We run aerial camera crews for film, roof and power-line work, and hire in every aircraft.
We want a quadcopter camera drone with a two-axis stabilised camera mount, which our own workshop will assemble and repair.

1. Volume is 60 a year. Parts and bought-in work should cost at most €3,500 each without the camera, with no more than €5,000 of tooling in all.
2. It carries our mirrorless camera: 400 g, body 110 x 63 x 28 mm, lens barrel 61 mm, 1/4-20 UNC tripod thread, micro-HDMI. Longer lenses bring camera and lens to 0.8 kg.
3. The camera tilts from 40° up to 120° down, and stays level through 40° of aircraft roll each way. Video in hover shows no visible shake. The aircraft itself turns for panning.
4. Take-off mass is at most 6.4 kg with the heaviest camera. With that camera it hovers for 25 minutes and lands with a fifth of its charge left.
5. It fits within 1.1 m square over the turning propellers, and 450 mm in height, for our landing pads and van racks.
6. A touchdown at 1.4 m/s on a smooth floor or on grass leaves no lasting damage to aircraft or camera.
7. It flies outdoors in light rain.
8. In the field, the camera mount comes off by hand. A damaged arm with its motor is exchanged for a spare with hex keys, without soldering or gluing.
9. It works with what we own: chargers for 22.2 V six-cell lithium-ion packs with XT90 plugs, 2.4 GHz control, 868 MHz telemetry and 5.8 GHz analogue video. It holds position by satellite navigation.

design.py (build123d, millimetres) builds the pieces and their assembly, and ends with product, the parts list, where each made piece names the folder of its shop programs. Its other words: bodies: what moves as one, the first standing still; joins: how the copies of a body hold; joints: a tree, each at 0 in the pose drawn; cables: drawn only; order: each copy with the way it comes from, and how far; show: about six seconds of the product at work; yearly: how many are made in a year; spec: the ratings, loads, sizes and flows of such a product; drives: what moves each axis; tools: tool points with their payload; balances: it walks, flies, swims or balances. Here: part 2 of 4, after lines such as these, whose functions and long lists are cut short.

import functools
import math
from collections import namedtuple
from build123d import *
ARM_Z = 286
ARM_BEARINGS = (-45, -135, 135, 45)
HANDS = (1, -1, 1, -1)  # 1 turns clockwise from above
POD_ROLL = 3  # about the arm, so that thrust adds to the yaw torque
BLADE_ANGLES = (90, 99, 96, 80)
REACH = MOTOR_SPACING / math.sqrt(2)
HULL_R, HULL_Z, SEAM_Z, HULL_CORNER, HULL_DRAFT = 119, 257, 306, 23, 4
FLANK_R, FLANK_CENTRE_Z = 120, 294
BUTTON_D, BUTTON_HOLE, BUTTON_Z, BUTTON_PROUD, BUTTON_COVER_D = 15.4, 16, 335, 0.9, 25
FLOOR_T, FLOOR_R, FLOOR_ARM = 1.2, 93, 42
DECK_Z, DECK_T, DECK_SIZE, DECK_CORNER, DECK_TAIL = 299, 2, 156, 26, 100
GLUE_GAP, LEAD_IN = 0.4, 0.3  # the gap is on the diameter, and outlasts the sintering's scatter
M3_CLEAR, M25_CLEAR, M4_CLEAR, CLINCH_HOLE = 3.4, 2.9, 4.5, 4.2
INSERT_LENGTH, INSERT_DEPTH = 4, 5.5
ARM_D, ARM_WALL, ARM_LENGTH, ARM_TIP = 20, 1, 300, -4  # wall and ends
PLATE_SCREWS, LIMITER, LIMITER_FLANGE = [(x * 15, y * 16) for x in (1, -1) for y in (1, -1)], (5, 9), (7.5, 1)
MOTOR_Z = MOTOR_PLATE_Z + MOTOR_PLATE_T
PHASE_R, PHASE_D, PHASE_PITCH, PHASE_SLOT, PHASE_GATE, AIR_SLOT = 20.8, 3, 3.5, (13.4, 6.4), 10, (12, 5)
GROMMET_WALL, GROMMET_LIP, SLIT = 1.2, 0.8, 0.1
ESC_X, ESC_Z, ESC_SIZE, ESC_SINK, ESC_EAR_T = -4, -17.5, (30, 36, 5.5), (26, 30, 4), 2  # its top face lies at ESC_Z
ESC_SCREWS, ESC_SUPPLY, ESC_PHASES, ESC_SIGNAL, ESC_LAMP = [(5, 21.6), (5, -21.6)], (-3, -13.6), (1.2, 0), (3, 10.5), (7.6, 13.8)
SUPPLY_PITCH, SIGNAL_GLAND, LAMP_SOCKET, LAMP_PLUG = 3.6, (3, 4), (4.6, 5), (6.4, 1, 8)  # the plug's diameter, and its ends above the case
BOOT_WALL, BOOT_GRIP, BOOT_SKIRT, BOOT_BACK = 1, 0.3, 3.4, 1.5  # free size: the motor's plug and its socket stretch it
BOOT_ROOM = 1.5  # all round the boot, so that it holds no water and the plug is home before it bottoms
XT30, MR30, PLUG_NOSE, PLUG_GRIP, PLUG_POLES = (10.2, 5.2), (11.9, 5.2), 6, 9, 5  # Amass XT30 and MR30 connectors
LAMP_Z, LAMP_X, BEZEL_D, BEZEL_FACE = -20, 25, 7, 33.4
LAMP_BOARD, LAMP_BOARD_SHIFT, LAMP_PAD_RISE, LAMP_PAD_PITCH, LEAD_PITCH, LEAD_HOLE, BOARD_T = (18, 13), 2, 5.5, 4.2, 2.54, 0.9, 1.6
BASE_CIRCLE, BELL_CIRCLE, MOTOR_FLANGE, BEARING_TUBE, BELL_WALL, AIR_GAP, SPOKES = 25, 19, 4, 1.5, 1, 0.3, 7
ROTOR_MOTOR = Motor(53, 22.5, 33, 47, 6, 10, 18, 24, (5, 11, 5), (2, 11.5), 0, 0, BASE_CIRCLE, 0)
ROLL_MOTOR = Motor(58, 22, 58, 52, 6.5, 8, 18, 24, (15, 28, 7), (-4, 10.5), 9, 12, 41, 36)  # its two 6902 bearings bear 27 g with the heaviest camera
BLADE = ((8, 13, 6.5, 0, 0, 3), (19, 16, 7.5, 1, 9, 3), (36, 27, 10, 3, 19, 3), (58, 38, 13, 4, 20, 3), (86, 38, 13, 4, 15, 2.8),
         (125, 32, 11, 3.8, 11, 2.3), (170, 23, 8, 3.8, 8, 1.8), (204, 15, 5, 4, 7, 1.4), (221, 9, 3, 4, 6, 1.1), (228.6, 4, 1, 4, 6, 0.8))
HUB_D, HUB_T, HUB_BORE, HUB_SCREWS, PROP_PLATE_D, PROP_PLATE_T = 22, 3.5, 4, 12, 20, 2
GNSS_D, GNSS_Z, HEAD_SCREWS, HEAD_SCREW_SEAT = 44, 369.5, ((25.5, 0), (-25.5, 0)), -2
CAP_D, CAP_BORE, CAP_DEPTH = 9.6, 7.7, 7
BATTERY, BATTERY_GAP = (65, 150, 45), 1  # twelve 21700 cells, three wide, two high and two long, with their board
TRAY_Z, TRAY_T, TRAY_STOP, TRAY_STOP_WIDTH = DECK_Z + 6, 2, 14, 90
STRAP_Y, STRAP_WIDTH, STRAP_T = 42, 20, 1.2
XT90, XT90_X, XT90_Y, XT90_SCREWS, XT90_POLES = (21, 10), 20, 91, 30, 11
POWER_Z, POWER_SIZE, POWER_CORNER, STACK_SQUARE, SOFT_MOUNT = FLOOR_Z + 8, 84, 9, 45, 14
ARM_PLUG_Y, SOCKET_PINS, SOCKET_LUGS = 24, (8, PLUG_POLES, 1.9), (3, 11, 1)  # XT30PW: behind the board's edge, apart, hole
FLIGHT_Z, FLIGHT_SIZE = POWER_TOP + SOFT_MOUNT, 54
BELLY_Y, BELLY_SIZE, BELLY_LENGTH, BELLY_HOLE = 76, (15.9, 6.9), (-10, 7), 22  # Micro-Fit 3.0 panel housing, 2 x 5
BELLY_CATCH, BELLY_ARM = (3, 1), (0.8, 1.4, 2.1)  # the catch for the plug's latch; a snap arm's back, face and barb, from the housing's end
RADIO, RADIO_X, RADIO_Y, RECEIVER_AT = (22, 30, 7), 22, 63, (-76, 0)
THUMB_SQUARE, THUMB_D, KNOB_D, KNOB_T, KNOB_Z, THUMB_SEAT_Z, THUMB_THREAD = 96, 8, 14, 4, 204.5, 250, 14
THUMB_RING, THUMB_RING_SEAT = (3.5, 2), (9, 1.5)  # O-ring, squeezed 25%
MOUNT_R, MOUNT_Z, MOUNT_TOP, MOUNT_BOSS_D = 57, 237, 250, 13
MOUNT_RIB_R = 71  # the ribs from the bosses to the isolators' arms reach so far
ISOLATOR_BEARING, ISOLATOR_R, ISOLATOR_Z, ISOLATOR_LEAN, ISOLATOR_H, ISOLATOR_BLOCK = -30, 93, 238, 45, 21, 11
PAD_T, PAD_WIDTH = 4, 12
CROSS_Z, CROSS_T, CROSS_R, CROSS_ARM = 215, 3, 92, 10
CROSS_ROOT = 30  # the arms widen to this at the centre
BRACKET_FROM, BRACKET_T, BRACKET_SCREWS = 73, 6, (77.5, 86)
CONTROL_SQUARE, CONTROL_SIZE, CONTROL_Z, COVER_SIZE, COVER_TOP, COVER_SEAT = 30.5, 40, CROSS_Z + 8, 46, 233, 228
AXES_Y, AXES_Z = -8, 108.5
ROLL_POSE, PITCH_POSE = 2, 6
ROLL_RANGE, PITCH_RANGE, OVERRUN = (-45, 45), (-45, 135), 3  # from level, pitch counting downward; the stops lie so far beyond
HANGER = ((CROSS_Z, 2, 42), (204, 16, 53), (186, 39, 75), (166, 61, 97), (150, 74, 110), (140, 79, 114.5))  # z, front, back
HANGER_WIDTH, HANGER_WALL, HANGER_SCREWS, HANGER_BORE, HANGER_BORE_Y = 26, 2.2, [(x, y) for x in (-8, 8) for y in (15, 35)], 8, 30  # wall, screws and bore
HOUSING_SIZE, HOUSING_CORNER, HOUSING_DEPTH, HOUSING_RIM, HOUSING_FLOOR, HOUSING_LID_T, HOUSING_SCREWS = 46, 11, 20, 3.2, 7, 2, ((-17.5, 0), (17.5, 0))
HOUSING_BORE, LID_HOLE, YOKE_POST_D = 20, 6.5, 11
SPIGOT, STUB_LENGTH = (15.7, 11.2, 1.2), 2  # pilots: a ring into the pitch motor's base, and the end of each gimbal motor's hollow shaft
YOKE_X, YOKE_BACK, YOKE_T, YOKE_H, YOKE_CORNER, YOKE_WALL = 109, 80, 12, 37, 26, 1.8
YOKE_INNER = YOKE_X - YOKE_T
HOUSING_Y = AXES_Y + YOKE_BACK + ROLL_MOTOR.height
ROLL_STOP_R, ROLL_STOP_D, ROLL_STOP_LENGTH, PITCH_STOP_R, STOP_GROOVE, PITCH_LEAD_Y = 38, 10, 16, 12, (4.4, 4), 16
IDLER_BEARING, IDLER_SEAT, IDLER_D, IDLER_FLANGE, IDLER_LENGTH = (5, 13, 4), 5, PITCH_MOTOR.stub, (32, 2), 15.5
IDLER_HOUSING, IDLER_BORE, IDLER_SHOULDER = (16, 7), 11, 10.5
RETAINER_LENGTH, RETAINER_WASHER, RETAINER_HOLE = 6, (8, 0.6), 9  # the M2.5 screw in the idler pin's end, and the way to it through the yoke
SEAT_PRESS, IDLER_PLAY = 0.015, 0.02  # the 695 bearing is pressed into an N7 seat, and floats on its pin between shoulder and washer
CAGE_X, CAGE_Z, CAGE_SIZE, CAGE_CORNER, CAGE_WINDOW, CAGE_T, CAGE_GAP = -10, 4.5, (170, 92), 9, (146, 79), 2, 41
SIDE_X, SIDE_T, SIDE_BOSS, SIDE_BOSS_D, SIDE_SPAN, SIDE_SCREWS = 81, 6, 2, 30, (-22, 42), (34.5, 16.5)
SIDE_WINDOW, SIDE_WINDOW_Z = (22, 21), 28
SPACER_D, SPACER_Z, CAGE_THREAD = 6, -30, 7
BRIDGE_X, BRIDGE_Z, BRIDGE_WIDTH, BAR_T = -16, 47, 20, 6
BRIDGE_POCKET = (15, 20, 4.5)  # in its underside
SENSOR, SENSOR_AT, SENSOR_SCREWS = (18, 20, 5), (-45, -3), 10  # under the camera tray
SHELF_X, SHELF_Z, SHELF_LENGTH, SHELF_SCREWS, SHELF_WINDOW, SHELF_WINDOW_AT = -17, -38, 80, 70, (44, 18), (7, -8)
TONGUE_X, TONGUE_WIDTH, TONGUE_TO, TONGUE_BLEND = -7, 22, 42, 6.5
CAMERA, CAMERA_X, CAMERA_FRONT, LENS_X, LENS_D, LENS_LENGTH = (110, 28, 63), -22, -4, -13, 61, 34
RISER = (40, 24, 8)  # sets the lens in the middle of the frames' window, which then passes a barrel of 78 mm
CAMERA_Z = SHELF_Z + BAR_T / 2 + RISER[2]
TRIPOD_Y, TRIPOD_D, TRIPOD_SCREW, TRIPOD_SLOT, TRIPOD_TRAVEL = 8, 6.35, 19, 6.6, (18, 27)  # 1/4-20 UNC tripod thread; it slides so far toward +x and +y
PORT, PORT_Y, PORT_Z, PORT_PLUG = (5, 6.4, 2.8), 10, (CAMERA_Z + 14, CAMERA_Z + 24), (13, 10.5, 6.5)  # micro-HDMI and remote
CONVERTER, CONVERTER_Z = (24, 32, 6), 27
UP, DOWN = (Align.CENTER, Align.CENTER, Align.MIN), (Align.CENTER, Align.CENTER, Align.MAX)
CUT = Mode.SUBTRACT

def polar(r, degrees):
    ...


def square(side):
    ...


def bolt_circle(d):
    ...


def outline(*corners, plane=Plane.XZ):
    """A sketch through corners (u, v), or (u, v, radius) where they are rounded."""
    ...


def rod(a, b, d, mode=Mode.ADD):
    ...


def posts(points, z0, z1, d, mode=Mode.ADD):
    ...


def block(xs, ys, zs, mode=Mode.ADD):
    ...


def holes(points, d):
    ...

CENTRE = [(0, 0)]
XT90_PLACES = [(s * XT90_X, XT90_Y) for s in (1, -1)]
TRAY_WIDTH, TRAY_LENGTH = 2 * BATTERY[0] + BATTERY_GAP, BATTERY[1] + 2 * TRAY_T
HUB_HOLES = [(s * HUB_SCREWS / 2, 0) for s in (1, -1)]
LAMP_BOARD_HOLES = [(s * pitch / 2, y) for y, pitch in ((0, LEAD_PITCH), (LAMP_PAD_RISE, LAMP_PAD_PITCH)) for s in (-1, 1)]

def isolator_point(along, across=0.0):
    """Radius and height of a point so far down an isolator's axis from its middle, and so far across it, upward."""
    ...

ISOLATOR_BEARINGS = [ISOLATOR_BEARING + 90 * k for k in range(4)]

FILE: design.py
def make_gimbal_mount():
    """A ring under the belly, with a boss for each thumb screw and an arm for each isolator. A rib as deep as the ring ties each arm to its boss."""
    face = -ISOLATOR_H / 2
    with BuildPart() as mount:
        revolve(outline((MOUNT_R - 2, MOUNT_Z), (MOUNT_R, MOUNT_Z), (MOUNT_R, MOUNT_TOP - 2, 1), (MOUNT_R + 7, MOUNT_TOP - 2), (MOUNT_R + 7, MOUNT_TOP), (MOUNT_R - 2, MOUNT_TOP)), Axis.Z)
        rib, turn = outline((MOUNT_R - 1, MOUNT_Z), (MOUNT_RIB_R - 6, MOUNT_Z), (MOUNT_RIB_R, MOUNT_Z + 5), (MOUNT_RIB_R, MOUNT_TOP), (MOUNT_R - 1, MOUNT_TOP)), ISOLATOR_BEARING - ARM_BEARINGS[0]
        for a in ISOLATOR_BEARINGS:
            plane = Plane.XZ.rotated((0, 0, a))
            revolve(rib.rotate(Axis.Z, a - turn), Axis.Z, turn)
            extrude(outline((MOUNT_R - 1.5, MOUNT_Z + 2), (74, 243), isolator_point(face, -PAD_WIDTH / 2), isolator_point(face, PAD_WIDTH / 2), isolator_point(face - PAD_T, PAD_WIDTH / 2),
                            (80, MOUNT_TOP), (MOUNT_R - 1.5, MOUNT_TOP), plane=plane), PAD_WIDTH / 2, both=True)
            axis = [plane.from_local_coords(isolator_point(k)) for k in (face + 1, face - PAD_T, face - 14)]
            rod(axis[0], axis[1], M3_CLEAR, CUT)
            rod(axis[1], axis[2], 6.4, CUT)
        for a in ARM_BEARINGS:
            extrude(outline((MOUNT_R - 1, MOUNT_Z), (MOUNT_R + 6, MOUNT_Z), (MOUNT_R + 6, MOUNT_TOP), (MOUNT_R - 1, MOUNT_TOP), plane=Plane.XZ.rotated((0, 0, a))), 2, both=True)
        posts(square(THUMB_SQUARE), MOUNT_Z, HULL_Z, MOUNT_BOSS_D)
        posts(square(THUMB_SQUARE), MOUNT_Z, THUMB_SEAT_Z, THUMB_D + 0.4, CUT)  # steadies the shank, so that a knock doesn't bend the thread
        posts(square(THUMB_SQUARE), HULL_Z - THUMB_RING_SEAT[1], HULL_Z, THUMB_RING_SEAT[0], CUT)  # the O-ring keeps the screw captive, and brakes it
        posts(square(THUMB_SQUARE), MOUNT_Z, HULL_Z, M4_CLEAR, CUT)
    return mount.part


THUMB_SHANK = THUMB_SEAT_Z - KNOB_Z - KNOB_T


def make_thumb_screw():
    """z = 0 is the shoulder; the M4 thread points up, the knurled knob down."""
    knob, r = -THUMB_SHANK, THUMB_D / 2
    with BuildPart() as screw:
        revolve(outline((0, THUMB_THREAD), (1.5, THUMB_THREAD), (2, THUMB_THREAD - 0.5), (2, 0), (r - 0.3, 0), (r, -0.3), (r, knob + 1.5), (KNOB_D / 2 - 0.5, knob), (KNOB_D / 2, knob - 0.5),
                        (KNOB_D / 2, knob - KNOB_T + 0.5), (KNOB_D / 2 - 0.5, knob - KNOB_T), (0, knob - KNOB_T)), Axis.Z)
    return screw.part


def make_isolator_bracket():
    face, z = ISOLATOR_H / 2, CROSS_Z + CROSS_T
    with BuildPart() as bracket:
        knee = isolator_point(face)[0] - (isolator_point(face)[1] - z - BRACKET_T)
        heel = isolator_point(face + PAD_T)[0] - (isolator_point(face + PAD_T)[1] - z)
        extrude(outline((BRACKET_FROM, z), (heel, z), isolator_point(face + PAD_T, PAD_WIDTH / 2), isolator_point(face, PAD_WIDTH / 2), (knee, z + BRACKET_T, 2), (BRACKET_FROM, z + BRACKET_T, 1.5)),
                PAD_WIDTH / 2, both=True)
        (r0, z0), (r1, z1) = isolator_point(face - 1), isolator_point(face + PAD_T + 1)
        rod((r0, 0, z0), (r1, 0, z1), M3_CLEAR, CUT)
        posts([(r, 0) for r in BRACKET_SCREWS], z, z + BRACKET_T, 4, CUT)
    return bracket.part


BRACKET_HOLES = [polar(r, a) for a in ISOLATOR_BEARINGS for r in BRACKET_SCREWS]


def make_isolator_plate():
    """The cross that hangs on the isolators and carries the hanger and the controller. Its arms taper with their bending moment."""
    with BuildPart() as plate:
        with BuildSketch() as sketch:
            for a in ISOLATOR_BEARINGS[:2]:
                Polygon((CROSS_R, CROSS_ARM / 2), (0, CROSS_ROOT / 2), (-CROSS_R, CROSS_ARM / 2), (-CROSS_R, -CROSS_ARM / 2), (0, -CROSS_ROOT / 2), (CROSS_R, -CROSS_ARM / 2), rotation=a, align=None)
            Rectangle(COVER_SIZE + 2, COVER_SIZE + 2)
            Rectangle(HANGER_WIDTH + 2, HANGER[0][2] + 1, align=(Align.CENTER, Align.MIN))
            fillet(sketch.vertices(), 1.5)
            holes(BRACKET_HOLES + HANGER_SCREWS, M3_CLEAR)
            holes(square(CONTROL_SQUARE), CLINCH_HOLE)
            holes([(0, HANGER_BORE_Y)], HANGER_BORE)
            holes([(0, -8)], 18)
        extrude(amount=CROSS_T)
    return plate.part


def make_controller_cover():
    """Over the gimbal controller, with a notch for the belly lead and one for the gimbal's leads."""
    low, board, wall = CROSS_Z + CROSS_T + 0.3, CONTROL_Z + BOARD_T, 1.2
    with BuildPart() as cover:
        with BuildSketch(Plane.XY.offset(low)):
            RectangleRounded(COVER_SIZE, COVER_SIZE, 4)
        extrude(amount=COVER_TOP - low)
        with BuildSketch(Plane.XY.offset(low)):
            RectangleRounded(COVER_SIZE - 2 * wall, COVER_SIZE - 2 * wall, 4 - wall)
        extrude(amount=COVER_TOP - wall - low, mode=CUT)
        posts(square(CONTROL_SQUARE), board, COVER_TOP - 0.5, 8.6)
        posts(square(CONTROL_SQUARE), board, COVER_TOP, M3_CLEAR, CUT)
        posts(square(CONTROL_SQUARE), COVER_SEAT, COVER_TOP, 6.4, CUT)
        block((-8, 8), (COVER_SIZE / 2 - 2, COVER_SIZE), (low, board + 5), CUT)
        block((-COVER_SIZE, 2 - COVER_SIZE / 2), (-4, 4), (low, board + 5), CUT)
    return cover.part


# ---------------------------------------------------------------- gimbal

def hanger_body(inset=0.0):
    with BuildPart() as body:
        for z, front, back in HANGER:
            with BuildSketch(Plane.XY.offset(z)), Locations((0, (front + back) / 2)):
                RectangleRounded(HANGER_WIDTH - 2 * inset, back - front - 3 * inset, 4 - inset)
        loft()
    return body.part


HANGER_DUCT_Y = HOUSING_Y + 10.5


def housing_section(y, inset=0.0):
    """The outline of the roll motor's housing at y, less a skin of inset."""
    with BuildSketch(Plane.XZ.offset(-y)) as section, Locations((0, AXES_Z)):
        RectangleRounded(HOUSING_SIZE - 2 * inset, HOUSING_SIZE - 2 * inset, HOUSING_CORNER - inset)
    return section.sketch


def make_hanger():
    """A hollow arm that sweeps back and down, and flares into the roll motor's housing, which takes the motor's bearing tube as a pilot. Its nose over the motor is the roll stop."""
    back, knee, half, floor = HOUSING_Y + HOUSING_DEPTH, HANGER[-1][0], HANGER_WIDTH / 2, HOUSING_Y + HOUSING_FLOOR
    on_axis = lambda x, z, y: (x, y, AXES_Z + z)
    x, z = (HOUSING_SIZE / 2 - HOUSING_CORNER + v for v in polar(HOUSING_CORNER - 0.1, 35))
    pilot, pilot_end = ROLL_MOTOR.bearing[1] + 2 * BEARING_TUBE + GLUE_GAP, HOUSING_Y - ROLL_MOTOR.seats[0] + 1.5
    with BuildPart() as room:
        add(hanger_body(HANGER_WALL))
        block((-half, half), (0, back), (knee + 5, CROSS_Z - 7), Mode.INTERSECT)
    with BuildPart() as hanger:
        add(hanger_body())
        extrude(outline((-x, AXES_Z + z), (x, AXES_Z + z), (half - 1.5, knee + 6), (1.5 - half, knee + 6), plane=Plane.XZ.offset(-HOUSING_Y)), HOUSING_DEPTH - 4, dir=(0, 1, 0))
        extrude(outline((-x, AXES_Z + z), (x, AXES_Z + z), (half - 3, knee + 0.5), (3 - half, knee + 0.5), plane=Plane.XZ.offset(-HOUSING_Y)), HOUSING_DEPTH, dir=(0, 1, 0))
        extrude(outline((HOUSING_Y + 1, knee - 2.5), (HOUSING_Y + 1, knee + 1), (HOUSING_Y - 6, knee + 1), plane=Plane.YZ), half - 0.5, both=True)  # gusset under the nose
        add(room.part, mode=CUT)
        extrude(housing_section(HOUSING_Y), HOUSING_DEPTH, dir=(0, 1, 0))
        extrude(housing_section(floor, HOUSING_RIM).split(Plane.XY.offset(AXES_Z - 4.5), Keep.BOTTOM), HOUSING_DEPTH, dir=(0, 1, 0), mode=CUT)  # hollow only below the axis, where the bending is least
        posts([(0, HANGER_DUCT_Y)], AXES_Z, knee + 8, HANGER_BORE, CUT)
        for x, z in HOUSING_SCREWS:
            rod(on_axis(x, z, back - INSERT_DEPTH), on_axis(x, z, back), 4, CUT)
        revolve(outline((0, HOUSING_Y), (pilot / 2 + 0.5, HOUSING_Y), (pilot / 2, HOUSING_Y + 0.5), (pilot / 2, pilot_end), (HOUSING_BORE / 2, pilot_end), (HOUSING_BORE / 2, back), (0, back),
                        plane=Plane.XY.offset(AXES_Z)), Axis((0, 0, AXES_Z), (0, 1, 0)), mode=CUT)
        for x, z in bolt_circle(ROLL_MOTOR.base_circle):
            rod(on_axis(x, z, HOUSING_Y), on_axis(x, z, floor), LIMITER[0] + GLUE_GAP, CUT)
            rod(on_axis(x, z, floor), on_axis(x, z, back), LIMITER_FLANGE[0] + 0.5, CUT)
        posts([(0, HANGER_BORE_Y)], CROSS_Z - 9, CROSS_Z, HANGER_BORE, CUT)
        posts([(0, HANGER_BORE_Y)], CROSS_Z - 1.3, CROSS_Z, HANGER_BORE + 2.2, CUT)  # room for the grommet
        posts(HANGER_SCREWS, CROSS_Z - INSERT_DEPTH, CROSS_Z, 4, CUT)
    return hanger.part


def make_hanger_lid():
    with BuildPart() as lid:
        with BuildSketch():
            RectangleRounded(HOUSING_SIZE, HOUSING_SIZE, HOUSING_CORNER)
        extrude(amount=HOUSING_LID_T)
        chamfer(lid.edges().group_by(Axis.Z)[-1], 0.8)
        posts([(x, -z) for x, z in HOUSING_SCREWS], 0, HOUSING_LID_T, M3_CLEAR, CUT)
        posts(CENTRE, 0, HOUSING_LID_T, LID_HOLE, CUT)  # the camera's lead goes straight into the hollow shaft
    return lid.part


def yoke_body(inset=0.0):
    """The yoke as a solid, less a skin of inset: a U with cut corners, whose arms end in half rounds about the pitch axis."""
    def u_shape(depth):
        x, y, cut = YOKE_X - depth, YOKE_BACK - depth, YOKE_CORNER - depth * (2 - math.sqrt(2))
        return [(x, 0), (x, y - cut, 8), (x - cut, y, 8), (cut - x, y, 8), (-x, y - cut, 8), (-x, 0)]

    with BuildPart() as body:
        extrude(outline(*u_shape(inset), *u_shape(YOKE_T - inset)[::-1], plane=Plane.XY), YOKE_H / 2 - inset, both=True)
        for s in (1, -1):
            rod((s * (YOKE_INNER + inset), 0, 0), (s * (YOKE_X - inset), 0, 0), YOKE_H - 2 * inset)
    return body.part


ROLL_STOP_ANGLE = ROLL_RANGE[1] + OVERRUN + math.degrees(math.asin((HANGER_WIDTH + ROLL_STOP_D) / 2 / ROLL_STOP_R))
ROLL_STOPS = [polar(ROLL_STOP_R, 90 + s * ROLL_STOP_ANGLE) for s in (1, -1)]


def make_yoke():
    """A hollow fork from the roll motor's bell to the pitch motor on one arm and the idler bearing on the other; the leads run inside."""
    front, idler = YOKE_BACK - YOKE_T, -YOKE_INNER
    with BuildPart() as yoke:
        add(yoke_body())
        chamfer([e for e in yoke.edges() if abs(e.center().Z) > YOKE_H / 2 - 0.1 or e.center().Y < -1], 0.8)
        add(yoke_body(YOKE_WALL), mode=CUT)
        block((-ROLL_MOTOR.bell_circle / 2, ROLL_MOTOR.bell_circle / 2), (YOKE_BACK - PAD_T, YOKE_BACK - 1), (1 - YOKE_H / 2, YOKE_H / 2 - 1))
        rod((YOKE_INNER + 1, 0, 0), (YOKE_INNER + PAD_T, 0, 0), YOKE_H - 2)
        rod((idler - 1, 0, 0), (1 - YOKE_X, 0, 0), YOKE_H - 2)
        for x, z in bolt_circle(ROLL_MOTOR.bell_circle):  # posts through both walls, for the roll motor's screws and their limiters
            rod((x, front + 1, z), (x, YOKE_BACK - 1, z), YOKE_POST_D)
            rod((x, front, z), (x, YOKE_BACK, z), LIMITER[0] + GLUE_GAP, CUT)
            rod((x, front, z), (x, YOKE_BACK - HOUSING_FLOOR, z), LIMITER_FLANGE[0] + 0.5, CUT)
        for y, z in bolt_circle(BASE_CIRCLE):
            rod((YOKE_INNER, y, z), (YOKE_X, y, z), M3_CLEAR, CUT)
            rod((YOKE_INNER + PAD_T, y, z), (YOKE_X, y, z), 6.4, CUT)
        rod((0, front, 0), (0, YOKE_BACK, 0), ROLL_MOTOR.stub + 0.1, CUT)  # takes the roll motor's shaft end; the leads are turned into the fork through its front
        rod((YOKE_INNER - SPIGOT[2], 0, 0), (YOKE_INNER, 0, 0), SPIGOT[0])
        for y, d in ((0, SPIGOT[1]), (PITCH_LEAD_Y, 9)):
            rod((YOKE_INNER - SPIGOT[2], y, 0), (YOKE_X - YOKE_WALL - 1, y, 0), d, CUT)
        for x, z in ROLL_STOPS:  # posts that meet the hanger's nose, rooted in both walls
            rod((x, front + 1, z), (x, YOKE_BACK + ROLL_STOP_LENGTH, z), ROLL_STOP_D)
        chamfer(yoke.edges().group_by(Axis.Y)[-1], 0.8)
        for s in (1, -1):  # windows to feed the leads and to empty the powder
            block((s * (YOKE_INNER - 1), s * (YOKE_INNER + YOKE_WALL + 1)), (28, 42), (-6, 6), CUT)
        seat, end = (IDLER_HOUSING[0] + GLUE_GAP) / 2, idler - IDLER_HOUSING[1]
        revolve(outline((idler, 0), (idler, seat + LEAD_IN), (idler - LEAD_IN, seat), (end, seat), (end, 0), plane=Plane.XY), Axis.X, mode=CUT)
        rod((end, 0, 0), (-YOKE_X, 0, 0), RETAINER_HOLE, CUT)
        first, last = (90 + a for a in PITCH_RANGE)  # the stop screw's groove; its round ends leave the overrun
        floor, inner, outer = idler - STOP_GROOVE[1], PITCH_STOP_R - STOP_GROOVE[0] / 2, PITCH_STOP_R + STOP_GROOVE[0] / 2
        revolve(outline((idler, inner), (idler, outer), (floor, outer), (floor, inner), plane=Plane.XY).rotate(Axis.X, first), Axis.X, last - first, mode=CUT)
        for end in (first, last):
            rod((idler, *polar(PITCH_STOP_R, end)), (floor, *polar(PITCH_STOP_R, end)), STOP_GROOVE[0] - 0.1, CUT)
    return yoke.part


SHELF_HOLES = [s * SHELF_SCREWS / 2 for s in (1, -1)]
CAGE_SCREWS = [(CAGE_X + s * SIDE_X, z) for s in (1, -1) for z in (*SIDE_SCREWS, SPACER_Z)] + [(BRIDGE_X, BRIDGE_Z)] + [(SHELF_X + x, SHELF_Z) for x in SHELF_HOLES]


def cage_frame(gap):
    with BuildPart() as frame:
        with BuildSketch():
            with Locations((CAGE_X, CAGE_Z)):
                RectangleRounded(*CAGE_SIZE, CAGE_CORNER)
                RectangleRounded(*CAGE_WINDOW, 6, mode=CUT)
            if gap:
                with Locations((TONGUE_X, SHELF_Z)):
                    Rectangle(gap, 2 * BAR_T, mode=CUT)
            holes(CAGE_SCREWS, M25_CLEAR)
        extrude(amount=CAGE_T)
    return frame.part


def make_cage_frame():
    """The front of the camera cage."""
    return cage_frame(0)


def make_cage_back():
    """Like the front, but open for the tongue of the tray, which bridges the gap."""
    return cage_frame(TONGUE_WIDTH + 2 * TONGUE_BLEND + 1)


def end_holes(places, z):
    """M2.5 threads for the cage frames in both ends of a piece that lies along y; the tap drill goes deeper."""
    for x in places:
        for s in (1, -1):
            end = s * CAGE_GAP / 2
            rod((x, end, z), (x, end - s * CAGE_THREAD, z), 2.5, CUT)
            rod((x, end, z), (x, end - s * (CAGE_THREAD + 1.5), z), 2.05, CUT)


IDLER_HOLES = [(PITCH_STOP_R, 0), (-PITCH_STOP_R, 0)]  # the first takes a long screw, whose tip is the pitch stop


def make_side_plate():
    """One on the pitch motor's bell, one with the idler pin. x points up in the cage, z outward."""
    with BuildPart() as plate:
        with BuildSketch():
            with Locations((sum(SIDE_SPAN) / 2, 0)):
                RectangleRounded(SIDE_SPAN[1] - SIDE_SPAN[0], CAGE_GAP, 2)
            with Locations((SIDE_WINDOW_Z, 0)):
                RectangleRounded(*SIDE_WINDOW, 4, mode=CUT)
        extrude(amount=SIDE_T)
        posts(CENTRE, SIDE_T, SIDE_T + SIDE_BOSS, SIDE_BOSS_D)
        for points, d in ((CENTRE, IDLER_D), (bolt_circle(BELL_CIRCLE), M3_CLEAR), (IDLER_HOLES, 3)):
            posts(points, 0, SIDE_T + SIDE_BOSS, d, CUT)
        chamfer([e for e in plate.edges().filter_by(GeomType.CIRCLE).group_by(Axis.Z)[0] if e.is_closed and abs(e.arc_center.Y) < 1], LEAD_IN)
        end_holes(SIDE_SCREWS, SIDE_T / 2)
    return plate.part


SENSOR_HOLES = [(s * SENSOR_SCREWS / 2, 0) for s in (1, -1)]
SHELF_SENSOR_HOLES = [(SENSOR_AT[0] - SHELF_X + x, SENSOR_AT[1] + y) for x, y in SENSOR_HOLES]


def bridge_pocket():
    with BuildSketch() as pocket:
        RectangleRounded(*BRIDGE_POCKET[:2], 3)
    return pocket.sketch


def make_cage_bridge():
    """Joins the frames' top bars; its pocket faces the camera."""
    with BuildPart() as bridge:
        with BuildSketch():
            RectangleRounded(BRIDGE_WIDTH, CAGE_GAP, 1)
        extrude(amount=BAR_T)
        extrude(bridge_pocket().moved(Pos(0, 0, BAR_T)), -BRIDGE_POCKET[2], mode=CUT)
        end_holes([0], BAR_T / 2)
    return bridge.part


def tripod_slots():
    """One across, to balance the roll axis, and one that runs back from it, to balance a long lens in pitch."""
    slots = []
    for (x, y), travel, turn in (((LENS_X, TRIPOD_Y), TRIPOD_TRAVEL[0], 0), ((TONGUE_X, TRIPOD_Y), TRIPOD_TRAVEL[1], 90)):
        with BuildSketch() as slot, Locations(Location((x - SHELF_X, y), turn)), Locations((travel / 2, 0)):
            SlotCenterToCenter(travel, TRIPOD_SLOT)
        slots.append(slot.sketch)
    return slots


def make_camera_tray():
    """Its tongue lets the camera slide back through the cage. The attitude sensor hangs under it, clear of the lens."""
    half, edge, (left, right) = SHELF_LENGTH / 2, CAGE_GAP / 2, (TONGUE_X - SHELF_X + s * TONGUE_WIDTH / 2 for s in (-1, 1))
    with BuildPart() as tray:
        extrude(outline((-half, -edge, 2), (half, -edge, 2), (half, edge, 2), (right, edge, TONGUE_BLEND), (right, TONGUE_TO, 6), (left, TONGUE_TO, 6), (left, edge, TONGUE_BLEND), (-half, edge, 2),
                        plane=Plane.XY), BAR_T)
        with BuildSketch(), Locations(SHELF_WINDOW_AT):
            RectangleRounded(*SHELF_WINDOW, 4)
        extrude(amount=BAR_T, mode=CUT)
        for slot in tripod_slots():
            extrude(slot, BAR_T, mode=CUT)
        posts(SHELF_SENSOR_HOLES, 0, BAR_T, M25_CLEAR, CUT)
        end_holes(SHELF_HOLES, BAR_T / 2)
    return tray.part


def make_camera_riser():
    """Lies under the camera's body on its screw, and slides with it, so that the lens stays clear of the tray."""
    with BuildPart() as riser:
        with BuildSketch():
            RectangleRounded(*RISER[:2], 4)
            holes(CENTRE, TRIPOD_SLOT + 0.2)
            with GridLocations(23, 0, 2, 1):
                RectangleRounded(11, RISER[1] - 6, 2, mode=CUT)
        extrude(amount=RISER[2])
    return riser.part


def make_cage_spacer():
    with BuildPart() as spacer:
        rod((0, -CAGE_GAP / 2, 0), (0, CAGE_GAP / 2, 0), SPACER_D)
        chamfer(spacer.edges().filter_by(GeomType.CIRCLE), LEAD_IN)
        end_holes([0], 0)
    return spacer.part


def make_idler_housing():
    """Bonded into the yoke, mouth first, to give the bearing a true seat and a shoulder toward the cage. The glue sets with the cage closed, so that the seat finds the pitch motor's axis; z = 0 is its mouth."""
    (outside, length), seat = IDLER_HOUSING, (IDLER_BEARING[1] - SEAT_PRESS) / 2
    with BuildPart() as housing:
        revolve(outline((seat + LEAD_IN, 0), (outside / 2, 0), (outside / 2, -length), (IDLER_BORE / 2, -length), (IDLER_BORE / 2, -IDLER_SEAT), (seat, -IDLER_SEAT), (seat, -LEAD_IN)), Axis.Z)
    return housing.part


def make_idler_pin():
    """z = 0 is the flange's face. It slides through the side plate into the bearing, and two screws hold it. A screw in its end keeps the yoke's arm from springing off it."""
    (flange, flange_t), pilot, journal = IDLER_FLANGE, (IDLER_D - IDLER_PLAY) / 2, (IDLER_BEARING[0] - IDLER_PLAY) / 2
    with BuildPart() as pin:
        revolve(outline((0, -flange_t), (flange / 2, -flange_t), (flange / 2, 0), (pilot, 0), (pilot, IDLER_SHOULDER - 0.5), (pilot - 0.3, IDLER_SHOULDER), (journal, IDLER_SHOULDER),
                        (journal, IDLER_LENGTH - 0.5), (journal - 0.5, IDLER_LENGTH), (0, IDLER_LENGTH)), Axis.Z)
        posts(IDLER_HOLES, -flange_t, 0, M3_CLEAR, CUT)
        posts(CENTRE, IDLER_LENGTH - CAGE_THREAD, IDLER_LENGTH, 2.5, CUT)
        posts(CENTRE, IDLER_LENGTH - CAGE_THREAD - 1.5, IDLER_LENGTH, 2.05, CUT)  # the tap drill goes deeper
    return pin.part


# ---------------------------------------------------------------- bought: motors and propellers

def make_motor_base(m):
    """Mounting flange and bearing tube. Where a bearing lies behind the flange, the tube stands out there as a pilot."""
    _, outer, width = m.bearing
    seat, tube, top, tail = outer / 2, outer / 2 + BEARING_TUBE, m.seats[1] + width, min(0, m.seats[0] - 1)
    rim, pilot = min(m.base_d / 2, m.base_circle / 2 + 4), [(seat, tail), (tube, tail), (tube, 0)] if tail else [(seat, 0)]
    with BuildPart() as base:
        revolve(outline(*pilot, (m.base_d / 2, 0), (m.base_d / 2, 2.5), (rim - 0.5, 2.5), (rim - 1, MOTOR_FLANGE), (tube, MOTOR_FLANGE), (tube, top), (seat, top), (seat, m.seats[1]),
                        (seat - 0.7, m.seats[1]), (seat - 0.7, m.seats[0] + width), (seat, m.seats[0] + width)), Axis.Z)
        posts(bolt_circle(m.base_circle), 0, MOTOR_FLANGE, 3, CUT)
    return base.part


def tooth_sizes(m):
    """Radius of the stator's hub and of its shoes' undersides, and the width of a tooth."""
    return m.bearing[1] / 2 + (4 if m.bore else 6), m.core_d / 2 - 1.2, 1.1 * m.core_d / m.teeth


def make_motor_stator(m):
    """The laminated core."""
    hub, shoe, width = tooth_sizes(m)
    with BuildPart() as core:
        with BuildSketch(Plane.XY.offset(m.core_z)):
            Circle(m.core_d / 2)
            Circle(shoe, mode=CUT)
            with PolarLocations(shoe, m.teeth, 180 / m.teeth):
                Rectangle(4, 1.6, mode=CUT)
            with PolarLocations((hub + shoe) / 2, m.teeth):
                Rectangle(shoe - hub + 1, width)
            Circle(hub)
            Circle(m.bearing[1] / 2 + BEARING_TUBE, mode=CUT)
        extrude(amount=m.core_h)
    return core.part


def make_motor_winding(m):
    """A coil on each tooth, and the ring of links between them."""
    hub, shoe, width = tooth_sizes(m)
    middle = m.core_z + m.core_h / 2
    with BuildPart() as coil:
        for r, end_turn in ((hub + 0.3, 0.9), (shoe - 0.5, 1.3)):
            with BuildSketch(Plane.YZ.offset(r)), Locations((0, middle)):
                RectangleRounded(0.9 * math.tau * r / m.teeth, m.core_h + 2 * end_turn, 1.2)
        loft()
        block((0, m.d), (-width / 2, width / 2), (m.core_z, m.core_z + m.core_h), CUT)
    with BuildPart() as winding:
        revolve(outline((hub - 0.5, m.core_z - 0.7), (hub + 1.2, m.core_z - 0.7), (hub + 1.2, m.core_z - 0.1), (hub - 0.5, m.core_z - 0.1)), Axis.Z)
        with PolarLocations(0, m.teeth):
            add(coil.part)
    return winding.part


def make_motor_magnets(m):
    back = m.d / 2 - BELL_WALL
    with BuildPart() as magnets:
        with BuildSketch(Plane.XY.offset(m.core_z)):
            Circle(back)
            Circle(m.core_d / 2 + AIR_GAP, mode=CUT)
            with PolarLocations(back - 1.4, m.poles):
                Rectangle(2, 1.2, mode=CUT)
        extrude(amount=m.core_h)
    return magnets.part


def make_rotor_bell():
    """Flux ring, spokes and propeller hub."""
    m = ROTOR_MOTOR
    r, nose = m.d / 2, m.seats[1] + m.bearing[2]
    with BuildPart() as bell:
        revolve(outline((2.5, nose), (3.3, nose), (3.3, nose + 0.8), (9, nose + 0.8), (10, m.height - 2), (22.5, 18), (24, 17), (r - BELL_WALL, 17), (r - BELL_WALL, 4.5), (r, 4.5), (r, 18),
                        (r - 1.5, 19.3), (HUB_D / 2, m.height), (2.5, m.height)), Axis.Z)
        with BuildSketch(Plane.XY.offset(17)):
            Circle(r + 1)
            Circle(HUB_D / 2 + 1, mode=CUT)
            with PolarLocations(r, SPOKES):
                Rectangle(m.d - 10, 4, mode=CUT)
        extrude(amount=m.height, mode=CUT)
        posts(HUB_HOLES, nose, m.height, 3, CUT)
    return bell.part


def make_rotor_shaft():
    m = ROTOR_MOTOR
    with BuildPart() as shaft:
        revolve(outline((0, 0.5), (3.3, 0.5), (3.3, m.seats[0]), (2.5, m.seats[0]), (2.5, m.height), (HUB_BORE / 2, m.height), (HUB_BORE / 2, m.height + 5.5), (1.5, m.height + 6), (0, m.height + 6)), Axis.Z)
    return shaft.part


def make_gimbal_bell(m):
    """Closed bell with its hollow shaft, whose end stands out as a pilot."""
    r, shaft, nose, under = m.d / 2, m.bearing[0] / 2, m.seats[1] + m.bearing[2], m.height - MOTOR_FLANGE
    stub, end, tail, hub = (m.stub - IDLER_PLAY) / 2, m.height + STUB_LENGTH, m.seats[0] - 1, m.bell_circle / 2 + 3.5
    with BuildPart() as bell:
        revolve(outline((m.bore / 2, tail), (shaft + 1, tail), (shaft + 1, m.seats[0]), (shaft, m.seats[0]), (shaft, nose), (shaft + 1, nose), (shaft + 1, under), (hub, under), (hub + 1, m.height - 1.5),
                        (r - BELL_WALL, m.height - 1.5), (r - BELL_WALL, 3), (r, 3), (r, m.height - 1), (r - 1, m.height), (stub, m.height), (stub, end - LEAD_IN),
                        (stub - LEAD_IN, end), (m.bore / 2, end)), Axis.Z)
        posts(bolt_circle(m.bell_circle), under, m.height, 3, CUT)
    return bell.part


def make_bearing_ring(bearing, outer):  # balls and cage lie within the outer ring's shields
    bore, outside, width = bearing
    step = (outside - bore) * 0.16
    with BuildPart() as ring:
        if outer:
            lip, shield = outside / 2 - step, bore / 2 + step + 0.03
            revolve(outline((lip, 0), (outside / 2, 0), (outside / 2, width), (lip, width), (lip, width - 0.3), (shield, width - 0.3), (shield, 0.3), (lip, 0.3)), Axis.Z)
        else:
            revolve(outline((bore / 2, 0), (bore / 2 + step, 0), (bore / 2 + step, width), (bore / 2, width)), Axis.Z)
    return ring.part

def make_propeller(hand):
    """Two cambered, twisted blades; hand 1 turns clockwise from above."""
    camber = ((1, 0.12), (0.7, 0.62), (0.35, 0.85), (0.1, 0.5), (0, 0), (0.1, -0.25), (0.35, -0.15), (0.7, -0.05), (1, -0.12))
    with BuildPart() as blade:
        for r, chord, ahead, above, angle, thick in BLADE:
            c, s = polar(1, angle)
            sag = 0.35 * (r == BLADE[0][0])
            points = [(-hand * (ahead - u * chord * c - v * thick * s), HUB_T / 2 + above - u * chord * s + (v - sag) * thick * c) for u, v in camber]
            with BuildSketch(Plane.YZ.offset(r)):
                with BuildLine():
                    Spline(*points)
                    Line(points[-1], points[0])
                make_face()
        loft()
    with BuildPart() as propeller:
        Cylinder(HUB_D / 2, HUB_T, align=UP)
        with PolarLocations(0, 2):
            add(blade.part)
        posts(CENTRE, HUB_T, HUB_T + 2, HUB_D - 1, CUT)
        posts(CENTRE, -2, 0, HUB_D + 0.5, CUT)
        posts(CENTRE, 0, HUB_T, HUB_BORE + 0.04, CUT)
        posts(HUB_HOLES, 0, HUB_T, 3.2, CUT)
    return propeller.part


# ---------------------------------------------------------------- bought: electrics, camera, fittings

def plug_section(size, shrink, plane):
    """The keyed outline of an XT30 or MR30 connector: one end is square, the other pointed."""
    x, y = size[0] / 2 - shrink, size[1] / 2 - shrink
    return outline((-x, -y), (x - 1.2, -y), (x, 1.2 - y), (x, y - 1.2), (x - 1.2, y), (-x, y), plane=plane)


def make_plug(size):
    """x = 0 is where it meets its socket; the leads leave toward +x."""
    with BuildPart() as plug:
        extrude(plug_section(size, 0, Plane.YZ), PLUG_GRIP, dir=(1, 0, 0))
        extrude(plug_section(size, 0.78, Plane.YZ), PLUG_NOSE, dir=(-1, 0, 0))
    return plug.part


def plug_socket(size, at, length):
    """A socket that lies on a board, with its mouth at a point and facing +x."""
    x, y, z = at
    block((x - length, x), (y - size[0] / 2, y + size[0] / 2), (z - size[1] / 2, z + size[1] / 2))
    extrude(plug_section(size, 0.8, Plane.YZ.offset(x).shift_origin(at)), PLUG_NOSE, dir=(-1, 0, 0), mode=CUT)


def make_arm_supply_socket():
    """XT30PW; x = 0 is the board's edge, z = 0 its top."""
    with BuildPart() as socket:
        plug_socket(XT30, (PLUG_NOSE, 0, XT30[1] / 2), PLUG_NOSE + SOCKET_PINS[0] + 2)
        block((-SOCKET_LUGS[0] - 1, 1 - SOCKET_LUGS[0]), (-SOCKET_LUGS[1] / 2 - 0.6, SOCKET_LUGS[1] / 2 + 0.6), (0, 1.5))
        for behind, apart, hole in (SOCKET_PINS, SOCKET_LUGS):
            posts([(-behind, s * apart / 2) for s in (1, -1)], -BOARD_T - 1, 0, hole - 0.2)
    return socket.part


def lamp_socket_section(shrink, z):
    """Round, with a flat that keys it."""
    r = LAMP_SOCKET[0] / 2 - shrink
    with BuildSketch(Plane.XY.offset(z)) as section:
        Circle(r)
        with Locations((r, 0)):
            Rectangle(1, 2 * r, mode=CUT)
    return section.sketch


def make_speed_controller():
    """In the pod's frame: a potted case with two ears and fins below. The supply and signal leads are potted in; the motor's socket stands free all round for its boot,
    over a gutter, and the lamp's on a turret that its plug covers. No contact is open to the rain that runs through the pod."""
    (length, width, height), (sink_x, sink_y, fins) = ESC_SIZE, ESC_SINK
    tail, level, skirt = ESC_X - length / 2, ESC_Z + MR30[1] / 2, ESC_PHASES[0] - BOOT_SKIRT - BOOT_ROOM
    with BuildPart() as esc:
        with BuildSketch(Plane.XY.offset(ESC_Z)):
            with Locations((ESC_SCREWS[0][0], 0)):
                SlotCenterToCenter(2 * ESC_SCREWS[0][1], 7, rotation=90)
            holes(ESC_SCREWS, 3.2)
        extrude(amount=-ESC_EAR_T)
        with Locations((ESC_X, 0, ESC_Z)):
            Box(length, width, height, align=DOWN)
        with Locations((ESC_X, 0, ESC_Z - height)), GridLocations(0, (sink_y - 1) / 7, 1, 8):
            Box(sink_x, 1, fins, align=DOWN)
        gutter = MR30[0] / 2 + BOOT_WALL + BOOT_ROOM
        block((skirt, length), (-gutter, gutter), (ESC_Z - BOOT_WALL - BOOT_ROOM, ESC_Z), CUT)
        block((skirt - 6, skirt), (-MR30[0] / 2, MR30[0] / 2), (ESC_Z, ESC_Z + MR30[1]))
        mouth = Plane.YZ.offset(ESC_PHASES[0]).shift_origin((*ESC_PHASES, level))
        extrude(plug_section(MR30, 0, mouth), ESC_PHASES[0] - skirt, dir=(-1, 0, 0))
        extrude(plug_section(MR30, 0.8, mouth), PLUG_NOSE, dir=(-1, 0, 0), mode=CUT)
        block((tail + 6, ESC_SUPPLY[0]), (ESC_SUPPLY[1] - SUPPLY_PITCH - 0.4, ESC_SUPPLY[1] + SUPPLY_PITCH + 0.4), (ESC_Z, ESC_Z + MR30[1]))
        posts([ESC_SIGNAL], ESC_Z, ESC_Z + SIGNAL_GLAND[1], SIGNAL_GLAND[0])
        extrude(lamp_socket_section(0, ESC_Z).moved(Pos(*ESC_LAMP)), LAMP_SOCKET[1])
        rod((tail, 12.6, ESC_Z + 4.6), (tail + 20, 12.6, ESC_Z + 4.6), 10)  # capacitor
    return esc.part


def make_plug_boot():
    """Stays on the motor's plug and grips its three leads; its skirt stretches over the socket. x = 0 is where plug and socket meet."""
    with BuildPart() as boot:
        with BuildSketch(Plane.YZ.offset(-BOOT_SKIRT)):
            RectangleRounded(MR30[0] + 2 * BOOT_WALL, MR30[1] + 2 * BOOT_WALL, BOOT_WALL)
        extrude(amount=BOOT_SKIRT + PLUG_GRIP + BOOT_BACK)
        extrude(plug_section(MR30, BOOT_GRIP, Plane.YZ.offset(-BOOT_SKIRT)), BOOT_SKIRT + PLUG_GRIP, dir=(1, 0, 0), mode=CUT)
        for y in (-PHASE_PITCH, 0, PHASE_PITCH):
            rod((PLUG_GRIP, y, 0), (PLUG_GRIP + BOOT_BACK, y, 0), PHASE_D, CUT)
    return boot.part


def make_lamp_plug():
    """Moulded on to the lamp's pair; its skirt stretches down over the socket. z = 0 is the speed controller's top."""
    d, low, high = LAMP_PLUG
    with BuildPart() as plug:
        posts(CENTRE, low, high, d)
        fillet(plug.edges().sort_by(Axis.Z)[-1], 1)
        extrude(lamp_socket_section(BOOT_GRIP, 0), LAMP_SOCKET[1], mode=CUT)
    return plug.part


def make_flight_controller():
    with BuildPart() as board:
        with BuildSketch():
            RectangleRounded(FLIGHT_SIZE, FLIGHT_SIZE, 4.5)
            holes(square(STACK_SQUARE), 3.2)
        extrude(amount=BOARD_T)
        with Locations((0, 0, BOARD_T)):
            Box(18, 18, 6, align=UP)  # shielded gyroscopes, accelerometers and barometer
            with PolarLocations(20.5, 4, 45):
                Box(5, 13, 7, align=UP)  # sockets for the speed controllers
            with PolarLocations(24, 4):
                Box(5, 20, 4.5, align=UP)  # sockets for supply, receivers and radios
    return board.part


def make_gimbal_controller():
    with BuildPart() as board:
        with BuildSketch():
            RectangleRounded(CONTROL_SIZE, CONTROL_SIZE, 3)
            holes(square(CONTROL_SQUARE), 3.2)
        extrude(amount=BOARD_T)
        with Locations((0, 0, BOARD_T)):
            Box(9, 9, 1.5, align=UP)  # processor
            with Locations((13, 0), (0, -13)):
                Box(7, 7, 1.2, align=UP)  # a driver for each motor
            with Locations((0, 17.5)):
                Box(16, 5, 4.5, align=UP)
            with Locations((-17.5, 0)):
                Box(5, 10, 4.5, align=UP)
    return board.part


def make_attitude_sensor():
    with BuildPart() as sensor:
        Box(*SENSOR, align=DOWN)
        fillet(sensor.edges().filter_by(Axis.Z), 2)
        posts(SENSOR_HOLES, -SENSOR[2], 0, 2.5, CUT)
    return sensor.part


def make_satellite_receiver():
    with BuildPart() as receiver:
        Cylinder(GNSS_D / 2, BOARD_T, align=UP)
        Box(25, 25, BOARD_T + 4, align=UP)  # patch antenna
        Box(14, 14, 2.5, align=DOWN)  # receiver and compass
    return receiver.part


def make_radio():
    with BuildPart() as radio:
        Box(*RADIO, align=UP)
        fillet(radio.edges().filter_by(Axis.Z), 2)
        with Locations((0, 0, RADIO[2])), GridLocations(4, 0, 4, 1):
            Box(1.5, RADIO[1] - 8, 1.6, mode=CUT)
    return radio.part


def make_antenna():
    """A stub antenna on its SMA bulkhead; z = 0 is the panel's face."""
    with BuildPart() as antenna:
        revolve(outline((0, -7), (3.175, -7), (3.175, 0), (4.5, 0), (4.5, 9), (4, 10), (3.2, 40, 2.5), (0, 40)), Axis.Z)
    return antenna.part


def make_panel_nut(thread, across):
    with BuildPart() as nut:
        with BuildSketch():
            RegularPolygon(across / 2, 6, major_radius=False)
            Circle(thread / 2, mode=CUT)
        extrude(amount=2)
    return nut.part


def make_belly_socket():
    """z = 0 is the floor plate's top; the mouth points down. A barbed arm at each end holds it in the plate."""
    (x, y), (low, high) = (size / 2 for size in BELLY_SIZE), BELLY_LENGTH
    with BuildPart() as socket:
        block((-x, x), (-y, y), (low, high))
        block((-x - 3, x + 3), (-y, y), (0, 1.2))
        back, face, barb = BELLY_ARM
        arm = ((face, -0.05), (face, -FLOOR_T - 0.05), (barb, -FLOOR_T - 0.05), (face, -4), (face, -9), (0, -9), (0, -8), (back, -8), (back, -0.05))
        for s in (1, -1):
            extrude(outline(*[(s * (x + out), z) for out, z in arm]), 1.5, both=True)
        block((0.8 - x, x - 0.8), (0.8 - y, y - 0.8), (low, low + 6), CUT)
        block((-BELLY_CATCH[0] / 2, BELLY_CATCH[0] / 2), (y, y + BELLY_CATCH[1]), (low + 1, low + 3))  # catch for the plug's latch
    return socket.part


def make_belly_plug():
    """z = 0 is where it meets its socket. Its crimped contacts click in after the leads are threaded, and unlatch for service."""
    x, y = (size / 2 for size in BELLY_SIZE)
    with BuildPart() as plug:
        block((-x, x), (-y, y), (-8, 0))
        block((0.78 - x, x - 0.78), (0.78 - y, y - 0.78), (0, 6))
        extrude(outline((y, -4), (y + 1.2, -4), (y + 1.2, -7), (y + 2.2, -7), (y + 2.2, 3), (y + 1.2, 3), (y + 1.2, -2.5), (y, -2.5), plane=Plane.YZ), 2, both=True)  # latch
    return plug.part


def make_battery():
    with BuildPart() as battery:
        Box(*BATTERY, align=UP)
        fillet(battery.edges().filter_by(Axis.Y), 3)
    return battery.part


def make_battery_strap():
    """Round both packs and the tray; z = 0 is the tray's underside."""
    height = TRAY_T + BATTERY[2]
    with BuildPart() as strap:
        for grow, mode in ((STRAP_T, Mode.ADD), (0, CUT)):
            x, low, high = TRAY_WIDTH / 2 + grow, -grow, height + grow
            extrude(outline((-x, low), (x, low), (x, high, 3 + grow), (-x, high, 3 + grow)), STRAP_WIDTH / 2, both=True, mode=mode)
        block((-12, 12), (-STRAP_WIDTH / 2 - 2, STRAP_WIDTH / 2 + 2), (height, height + 3))  # buckle
    return strap.part


def xt90_section(shrink):
    x, y = XT90[0] / 2 - shrink, XT90[1] / 2 - shrink
    return outline((-x, -y, 1), (x - 2, -y), (x, 2 - y), (x, y - 2), (x - 2, y), (-x, y, 1), plane=Plane.XY)


def make_battery_socket():
    """XT90 panel socket with two captive nuts, on leads that are soldered to the power board at the bench; z = 0 is the panel's underside."""
    with BuildPart() as socket:
        extrude(xt90_section(0), 9, both=True)
        with BuildSketch():
            RectangleRounded(XT90_SCREWS + 8, XT90[1] + 2, 3)
        extrude(amount=-5)
        extrude(xt90_section(1), 9, dir=(0, 0, 1), mode=CUT)
        posts([(s * XT90_SCREWS / 2, 0) for s in (1, -1)], -5, 0, 3, CUT)
    return socket.part


def make_battery_plug():
    with BuildPart() as plug:
        extrude(xt90_section(0.98), 9, dir=(0, 0, 1))
        extrude(xt90_section(0).moved(Pos(0, 0, 9)), 16, dir=(0, 0, 1))
    return plug.part


def make_soft_mount():
    """Rubber bobbin with an M3 stud below and an M3 socket above."""
    with BuildPart() as mount:
        revolve(outline((0, -6), (1.5, -6), (1.5, 0), (3.5, 0), (3.5, 3), (2.8, SOFT_MOUNT / 2), (3.5, SOFT_MOUNT - 3), (3.5, SOFT_MOUNT), (1.5, SOFT_MOUNT), (1.5, SOFT_MOUNT - 5.5),
                        (0, SOFT_MOUNT - 5.5)), Axis.Z)
    return mount.part


def make_isolator():
    """Four loops of wire rope crimped in two tapped blocks."""
    half = ISOLATOR_H / 2
    with BuildPart() as isolator:
        for s in (1, -1):
            block((-ISOLATOR_BLOCK / 2, ISOLATOR_BLOCK / 2), (-ISOLATOR_BLOCK / 2, ISOLATOR_BLOCK / 2), (s * half, s * (half - 4)))
        for turn in range(0, 360, 90):
            for side in (3.4, -3.4):
                with Locations(Rot(0, 0, turn) * Pos(3, side, 0) * Rot(90, 0, 0) * Rot(0, 0, -90)):
                    Torus(half - 2, 0.8, major_angle=180, align=None)
        posts(CENTRE, -half, half, 3, CUT)
    return isolator.part


def make_camera():
    """Mirrorless camera with its 16-50 mm lens, in the cage's frame."""
    width, depth, height = CAMERA
    left, top, lens_z, r = CAMERA_X - width / 2, CAMERA_Z + height, CAMERA_Z + height / 2, LENS_D / 2
    with BuildPart() as camera:
        front, back = CAMERA_FRONT, CAMERA_FRONT + depth
        extrude(outline((left, back, 4), (left, front - 9, 6), (left + 24, front - 9, 6), (left + 28, front), (left + width, front, 5), (left + width, back, 4), plane=Plane.XY.offset(CAMERA_Z)), height, dir=(0, 0, 1))
        chamfer(camera.edges().group_by(Axis.Z)[-1], 1.5)
        block((left + 28, left + width - 5), (back, back + 2), (CAMERA_Z + 6, top - 7))  # screen
        posts([(left + 13, front - 1)], top, top + 1.5, 11)  # zoom lever
        posts([(left + 13, front - 1)], top, top + 3, 7)  # shutter button
        block((LENS_X - 16, LENS_X + 16), (front + 6, back - 6), (top - 0.4, top), CUT)  # flash
        rod((left + 33, front, top - 13), (left + 33, front + 1, top - 13), 4, CUT)  # focus lamp
        tip = front - LENS_LENGTH
        barrel = ((0, front + 1), (r - 1, front + 1), (r - 1, front - 4), (r, front - 4.5), (r, front - 17), (r - 0.7, front - 17), (r - 0.7, front - 18), (r, front - 18), (r, tip + 5), (r - 2, tip + 3),
                  (25.5, tip + 3), (25.5, tip + 4), (24.5, tip + 4), (24.5, tip + 1), (22, tip + 1), (21.5, tip), (20.25, tip), (20.25, tip + 2), (14, tip + 2.5), (13.5, tip + 4), (9, tip + 6), (8, tip + 5), (0, tip + 4))
        revolve(outline(*barrel, plane=Plane((LENS_X, 0, lens_z))), Axis((LENS_X, 0, lens_z), (0, 1, 0)))
        posts([(LENS_X, TRIPOD_Y)], CAMERA_Z, CAMERA_Z + 5.5, TRIPOD_D, CUT)
        with Locations(*[(left + width - PORT[0] / 2, PORT_Y, z) for z in PORT_Z]):
            Box(*PORT, mode=CUT)
    return camera.part


def make_camera_plug():
    """x = 0 is the camera's side."""
    with BuildPart() as plug:
        Box(*PORT_PLUG, align=(Align.MIN, Align.CENTER, Align.CENTER))
        fillet(plug.edges().filter_by(Axis.X), 2)
        Box(PORT[0], PORT[1] + 0.04, PORT[2] + 0.04, align=(Align.MAX, Align.CENTER, Align.CENTER))
    return plug.part


def make_video_converter():
    with BuildPart() as converter:
        Box(*CONVERTER, align=DOWN)
        fillet(converter.edges().filter_by(Axis.Z), 2)
    return converter.part


def make_camera_screw():
    with BuildPart() as screw:
        revolve(outline((0, -TRIPOD_SCREW), (TRIPOD_D / 2, -TRIPOD_SCREW), (TRIPOD_D / 2, 0), (7, 0), (7, 3, 1), (0, 3)), Axis.Z)
        block((-7, 7), (-0.8, 0.8), (1.5, 3), CUT)
    return screw.part


def make_grommet(length, width, panel, slit=False):
    """For a slot, or a round hole, in a panel that stands on z = 0. One that is slit closes round leads that already have their plug."""
    with BuildPart() as grommet:
        for grow, z0, z1, mode in ((GROMMET_LIP, -1, 0, Mode.ADD), (0, 0, panel, Mode.ADD), (GROMMET_LIP, panel, panel + 1, Mode.ADD), (-GROMMET_WALL, -1, panel + 1, CUT)):
            with BuildSketch(Plane.XY.offset(z0)):
                if length > width:
                    SlotOverall(length + 2 * grow, width + 2 * grow)
                else:
                    Circle(width / 2 + grow)
            extrude(amount=z1 - z0, mode=mode)
        if slit:
            block((-SLIT / 2, SLIT / 2), (-width, 0), (-1, panel + 1), CUT)
    return grommet.part


def make_cable_bush():
    """z = 0 is under its collar."""
    r, length = IDLER_D / 2, SIDE_T + SIDE_BOSS - STUB_LENGTH - 0.2
    with BuildPart() as bush:
        revolve(outline((r - 0.6, -1, 0.5), (r + 1, -1), (r + 1, 0), (r - 0.03, 0), (r - 0.03, length - 0.5), (r - 0.2, length), (r - 0.6, length)), Axis.Z)
    return bush.part


def make_button_cover():
    """A self-adhesive rubber dome that keeps the rain out of a latch button's hole; z = 0 is the canopy's skin."""
    r = BUTTON_COVER_D / 2
    with BuildPart() as cover:
        revolve(outline((0, 1.6), (r - 3.1, 1.4, 2), (r - 1.9, 0.3), (r, 0.1), (r, -1), (r - 2.5, -1), (r - 3.5, 0.8), (0, 1)), Axis.Z)
        with Locations((0, 0, -FLANK_R)):
            Sphere(FLANK_R, rotation=(90, 0, 0), mode=CUT)
    return cover.part


def make_o_ring(bore, cord):
    with BuildPart() as ring:
        Torus((bore + cord) / 2, cord / 2)
    return ring.part


def make_skid_cap():
    """z = 0 is the tube's end."""
    with BuildPart() as cap:
        revolve(outline((0, 0), (CAP_BORE / 2, 0), (CAP_BORE / 2, -CAP_DEPTH), (CAP_D / 2, -CAP_DEPTH), (CAP_D / 2, 2, 1.8), (0, 2)), Axis.Z)
    return cap.part


def make_lamp():
    with BuildPart() as lamp:
        revolve(outline((0, 0), (2.9, 0), (2.9, 1), (2.5, 1), (2.5, 8.6, 2.4), (0, 8.6)), Axis.Z)
        posts(LAMP_BOARD_HOLES[:2], -4, 0, 0.5)
    return lamp.part


# ---------------------------------------------------------------- bought: fasteners

@functools.cache
def make_button_screw(d, length):
    head, high = {2.5: (4.7, 1.4), 3: (5.7, 1.65)}[d]
    with BuildPart() as screw:
        with BuildSketch(Plane.XZ):
            with BuildLine():
                Polyline((0.45 * d, high), (0, high), (0, -length), (d / 2 - 0.3, -length), (d / 2, 0.3 - length), (d / 2, 0), (head / 2, 0), (head / 2, 0.25))
                RadiusArc((head / 2, 0.25), (0.45 * d, high), -d)
            make_face()
        revolve(axis=Axis.Z)
        with BuildSketch(Plane.XY.offset(high)):
            RegularPolygon((d - 1) / 2, 6, major_radius=False)
        extrude(amount=-1, mode=CUT)
    return screw.part


def make_cap_screw(length):
    with BuildPart() as screw:
        revolve(outline((0, -length), (1.2, -length), (1.5, 0.3 - length), (1.5, 0), (2.75, 0), (2.75, 2.7), (2.5, 3), (0, 3)), Axis.Z)
        with BuildSketch(Plane.XY.offset(3)):
            RegularPolygon(1.25, 6, major_radius=False)
        extrude(amount=-1.5, mode=CUT)
    return screw.part


def make_idler_retainer():
    """ISO 10644 cap screw M2.5 with a large captive washer; z = 0 is the washer's face."""
    washer, t = RETAINER_WASHER
    tip, top = t - RETAINER_LENGTH, t + 2.5
    with BuildPart() as screw:
        revolve(outline((0, tip), (0.95, tip), (1.25, tip + 0.3), (1.25, 0), (washer / 2, 0), (washer / 2, t), (2.25, t), (2.25, top - 0.25), (2, top), (0, top)), Axis.Z)
        with BuildSketch(Plane.XY.offset(top)):
            RegularPolygon(1, 6, major_radius=False)
        extrude(amount=-1.1, mode=CUT)
    return screw.part


def make_tapping_screw(d, length):
    head, high, tip = {2.2: (4.2, 1.8, 0.4), 2.9: (5.5, 2.4, 0.6)}[d]
    with BuildPart() as screw:
        revolve(outline((0, -length), (tip / 2, -length), (d / 2, 0.8 * d - length), (d / 2, 0), (head / 2, 0), (head / 2, 0.57 * high), (head / 3, high), (0, high)), Axis.Z)
        with Locations((0, 0, high)), PolarLocations(0, 2, 0, 180):
            Box(d - 0.2, 0.5, 1, align=DOWN, mode=CUT)
    return screw.part


def make_threaded_bush(thread, *steps):
    """Inserts, clinch nuts, standoffs, limiters and washers, as steps of (diameter, from, to)."""
    with BuildPart() as bush:
        for d, z0, z1 in steps:
            posts(CENTRE, z0, z1, d)
        posts(CENTRE, -10, 10, thread, CUT)
    return bush.part


def make_limiter(length, head):
    """A headed sleeve that carries a screw's clamp through plastic; z = 0 is under its head."""
    return make_threaded_bush(3.3, (LIMITER[0], -length, 0), (head[0], 0, head[1]))


def make_dowel(length):
    with BuildPart() as dowel:
        Cylinder(1.5, length, align=UP)
        chamfer(dowel.edges().filter_by(GeomType.CIRCLE), 0.3)
    return dowel.part


# ---------------------------------------------------------------- where each copy stands

def facing(at, way, x_dir=None):
    """A place at a point, whose z points that way."""
    return Location(Plane(at, x_dir=x_dir, z_dir=way))


def from_above(points, z, within=Location()):
    return [within * Pos(x, y, z) for x, y in points]


def from_below(points, z, within=Location()):
    return [within * Pos(x, y, z) * Rot(180, 0, 0) for x, y in points]


ARM_FRAMES = [Rot(0, 0, a) for a in ARM_BEARINGS]
PODS = [frame * Pos(REACH, 0, ARM_Z) * Rot(-hand * POD_ROLL, 0, 0) for frame, hand in zip(ARM_FRAMES, HANDS)]
STATORS = [pod * Pos(0, 0, MOTOR_Z) for pod in PODS]
BELLS = [stator * Rot(0, 0, a) for stator, a in zip(STATORS, BLADE_ANGLES)]
HUBS = [bell * Pos(0, 0, ROTOR_MOTOR.height) for bell in BELLS]
LAMPS = [pod * facing((LAMP_X, 0, LAMP_Z), (1, 0, 0), (0, 1, 0)) for pod in PODS]
ARMS = [pod * Pos(ARM_TIP - ARM_LENGTH, 0, 0) for pod in PODS]
YOKE = Pos(0, AXES_Y, AXES_Z) * Rot(0, ROLL_POSE, 0)
CAGE = YOKE * Rot(PITCH_POSE, 0, 0)
ROLL_BASE = facing((0, HOUSING_Y, AXES_Z), (0, -1, 0), (1, 0, 0))
ROLL_BELL = ROLL_BASE * Rot(0, 0, -ROLL_POSE)
PITCH_BASE, PITCH_BELL = (frame * facing((YOKE_INNER, 0, 0), (-1, 0, 0), (0, 1, 0)) for frame in (YOKE, CAGE))
HANGER_LID = facing((0, HOUSING_Y + HOUSING_DEPTH, AXES_Z), (0, 1, 0), (1, 0, 0))
SIDE_PLATES = [CAGE * facing((CAGE_X + s * (SIDE_X - SIDE_T / 2), 0, 0), (s, 0, 0), (0, 0, 1)) for s in (1, -1)]
IDLER_RING = facing((IDLER_SEAT - IDLER_HOUSING[1] - YOKE_INNER, 0, 0), (-1, 0, 0))
ISOLATORS = [Rot(0, 0, a) * Pos(ISOLATOR_R, 0, ISOLATOR_Z) * Rot(0, -ISOLATOR_LEAN, 0) for a in ISOLATOR_BEARINGS]
LEGS = [(x, y) for x in (1, -1) for y in (1, -1)]
BUTTON_RISE = math.degrees(math.asin((BUTTON_Z - FLANK_CENTRE_Z) / FLANK_R))
DECK_TOP, BATTERY_Z = DECK_Z + DECK_T, TRAY_Z + TRAY_T
XT90S = [Pos(x, y, DECK_Z) * Rot(0, 0, turn) for (x, y), turn in zip(XT90_PLACES, (0, 180))]
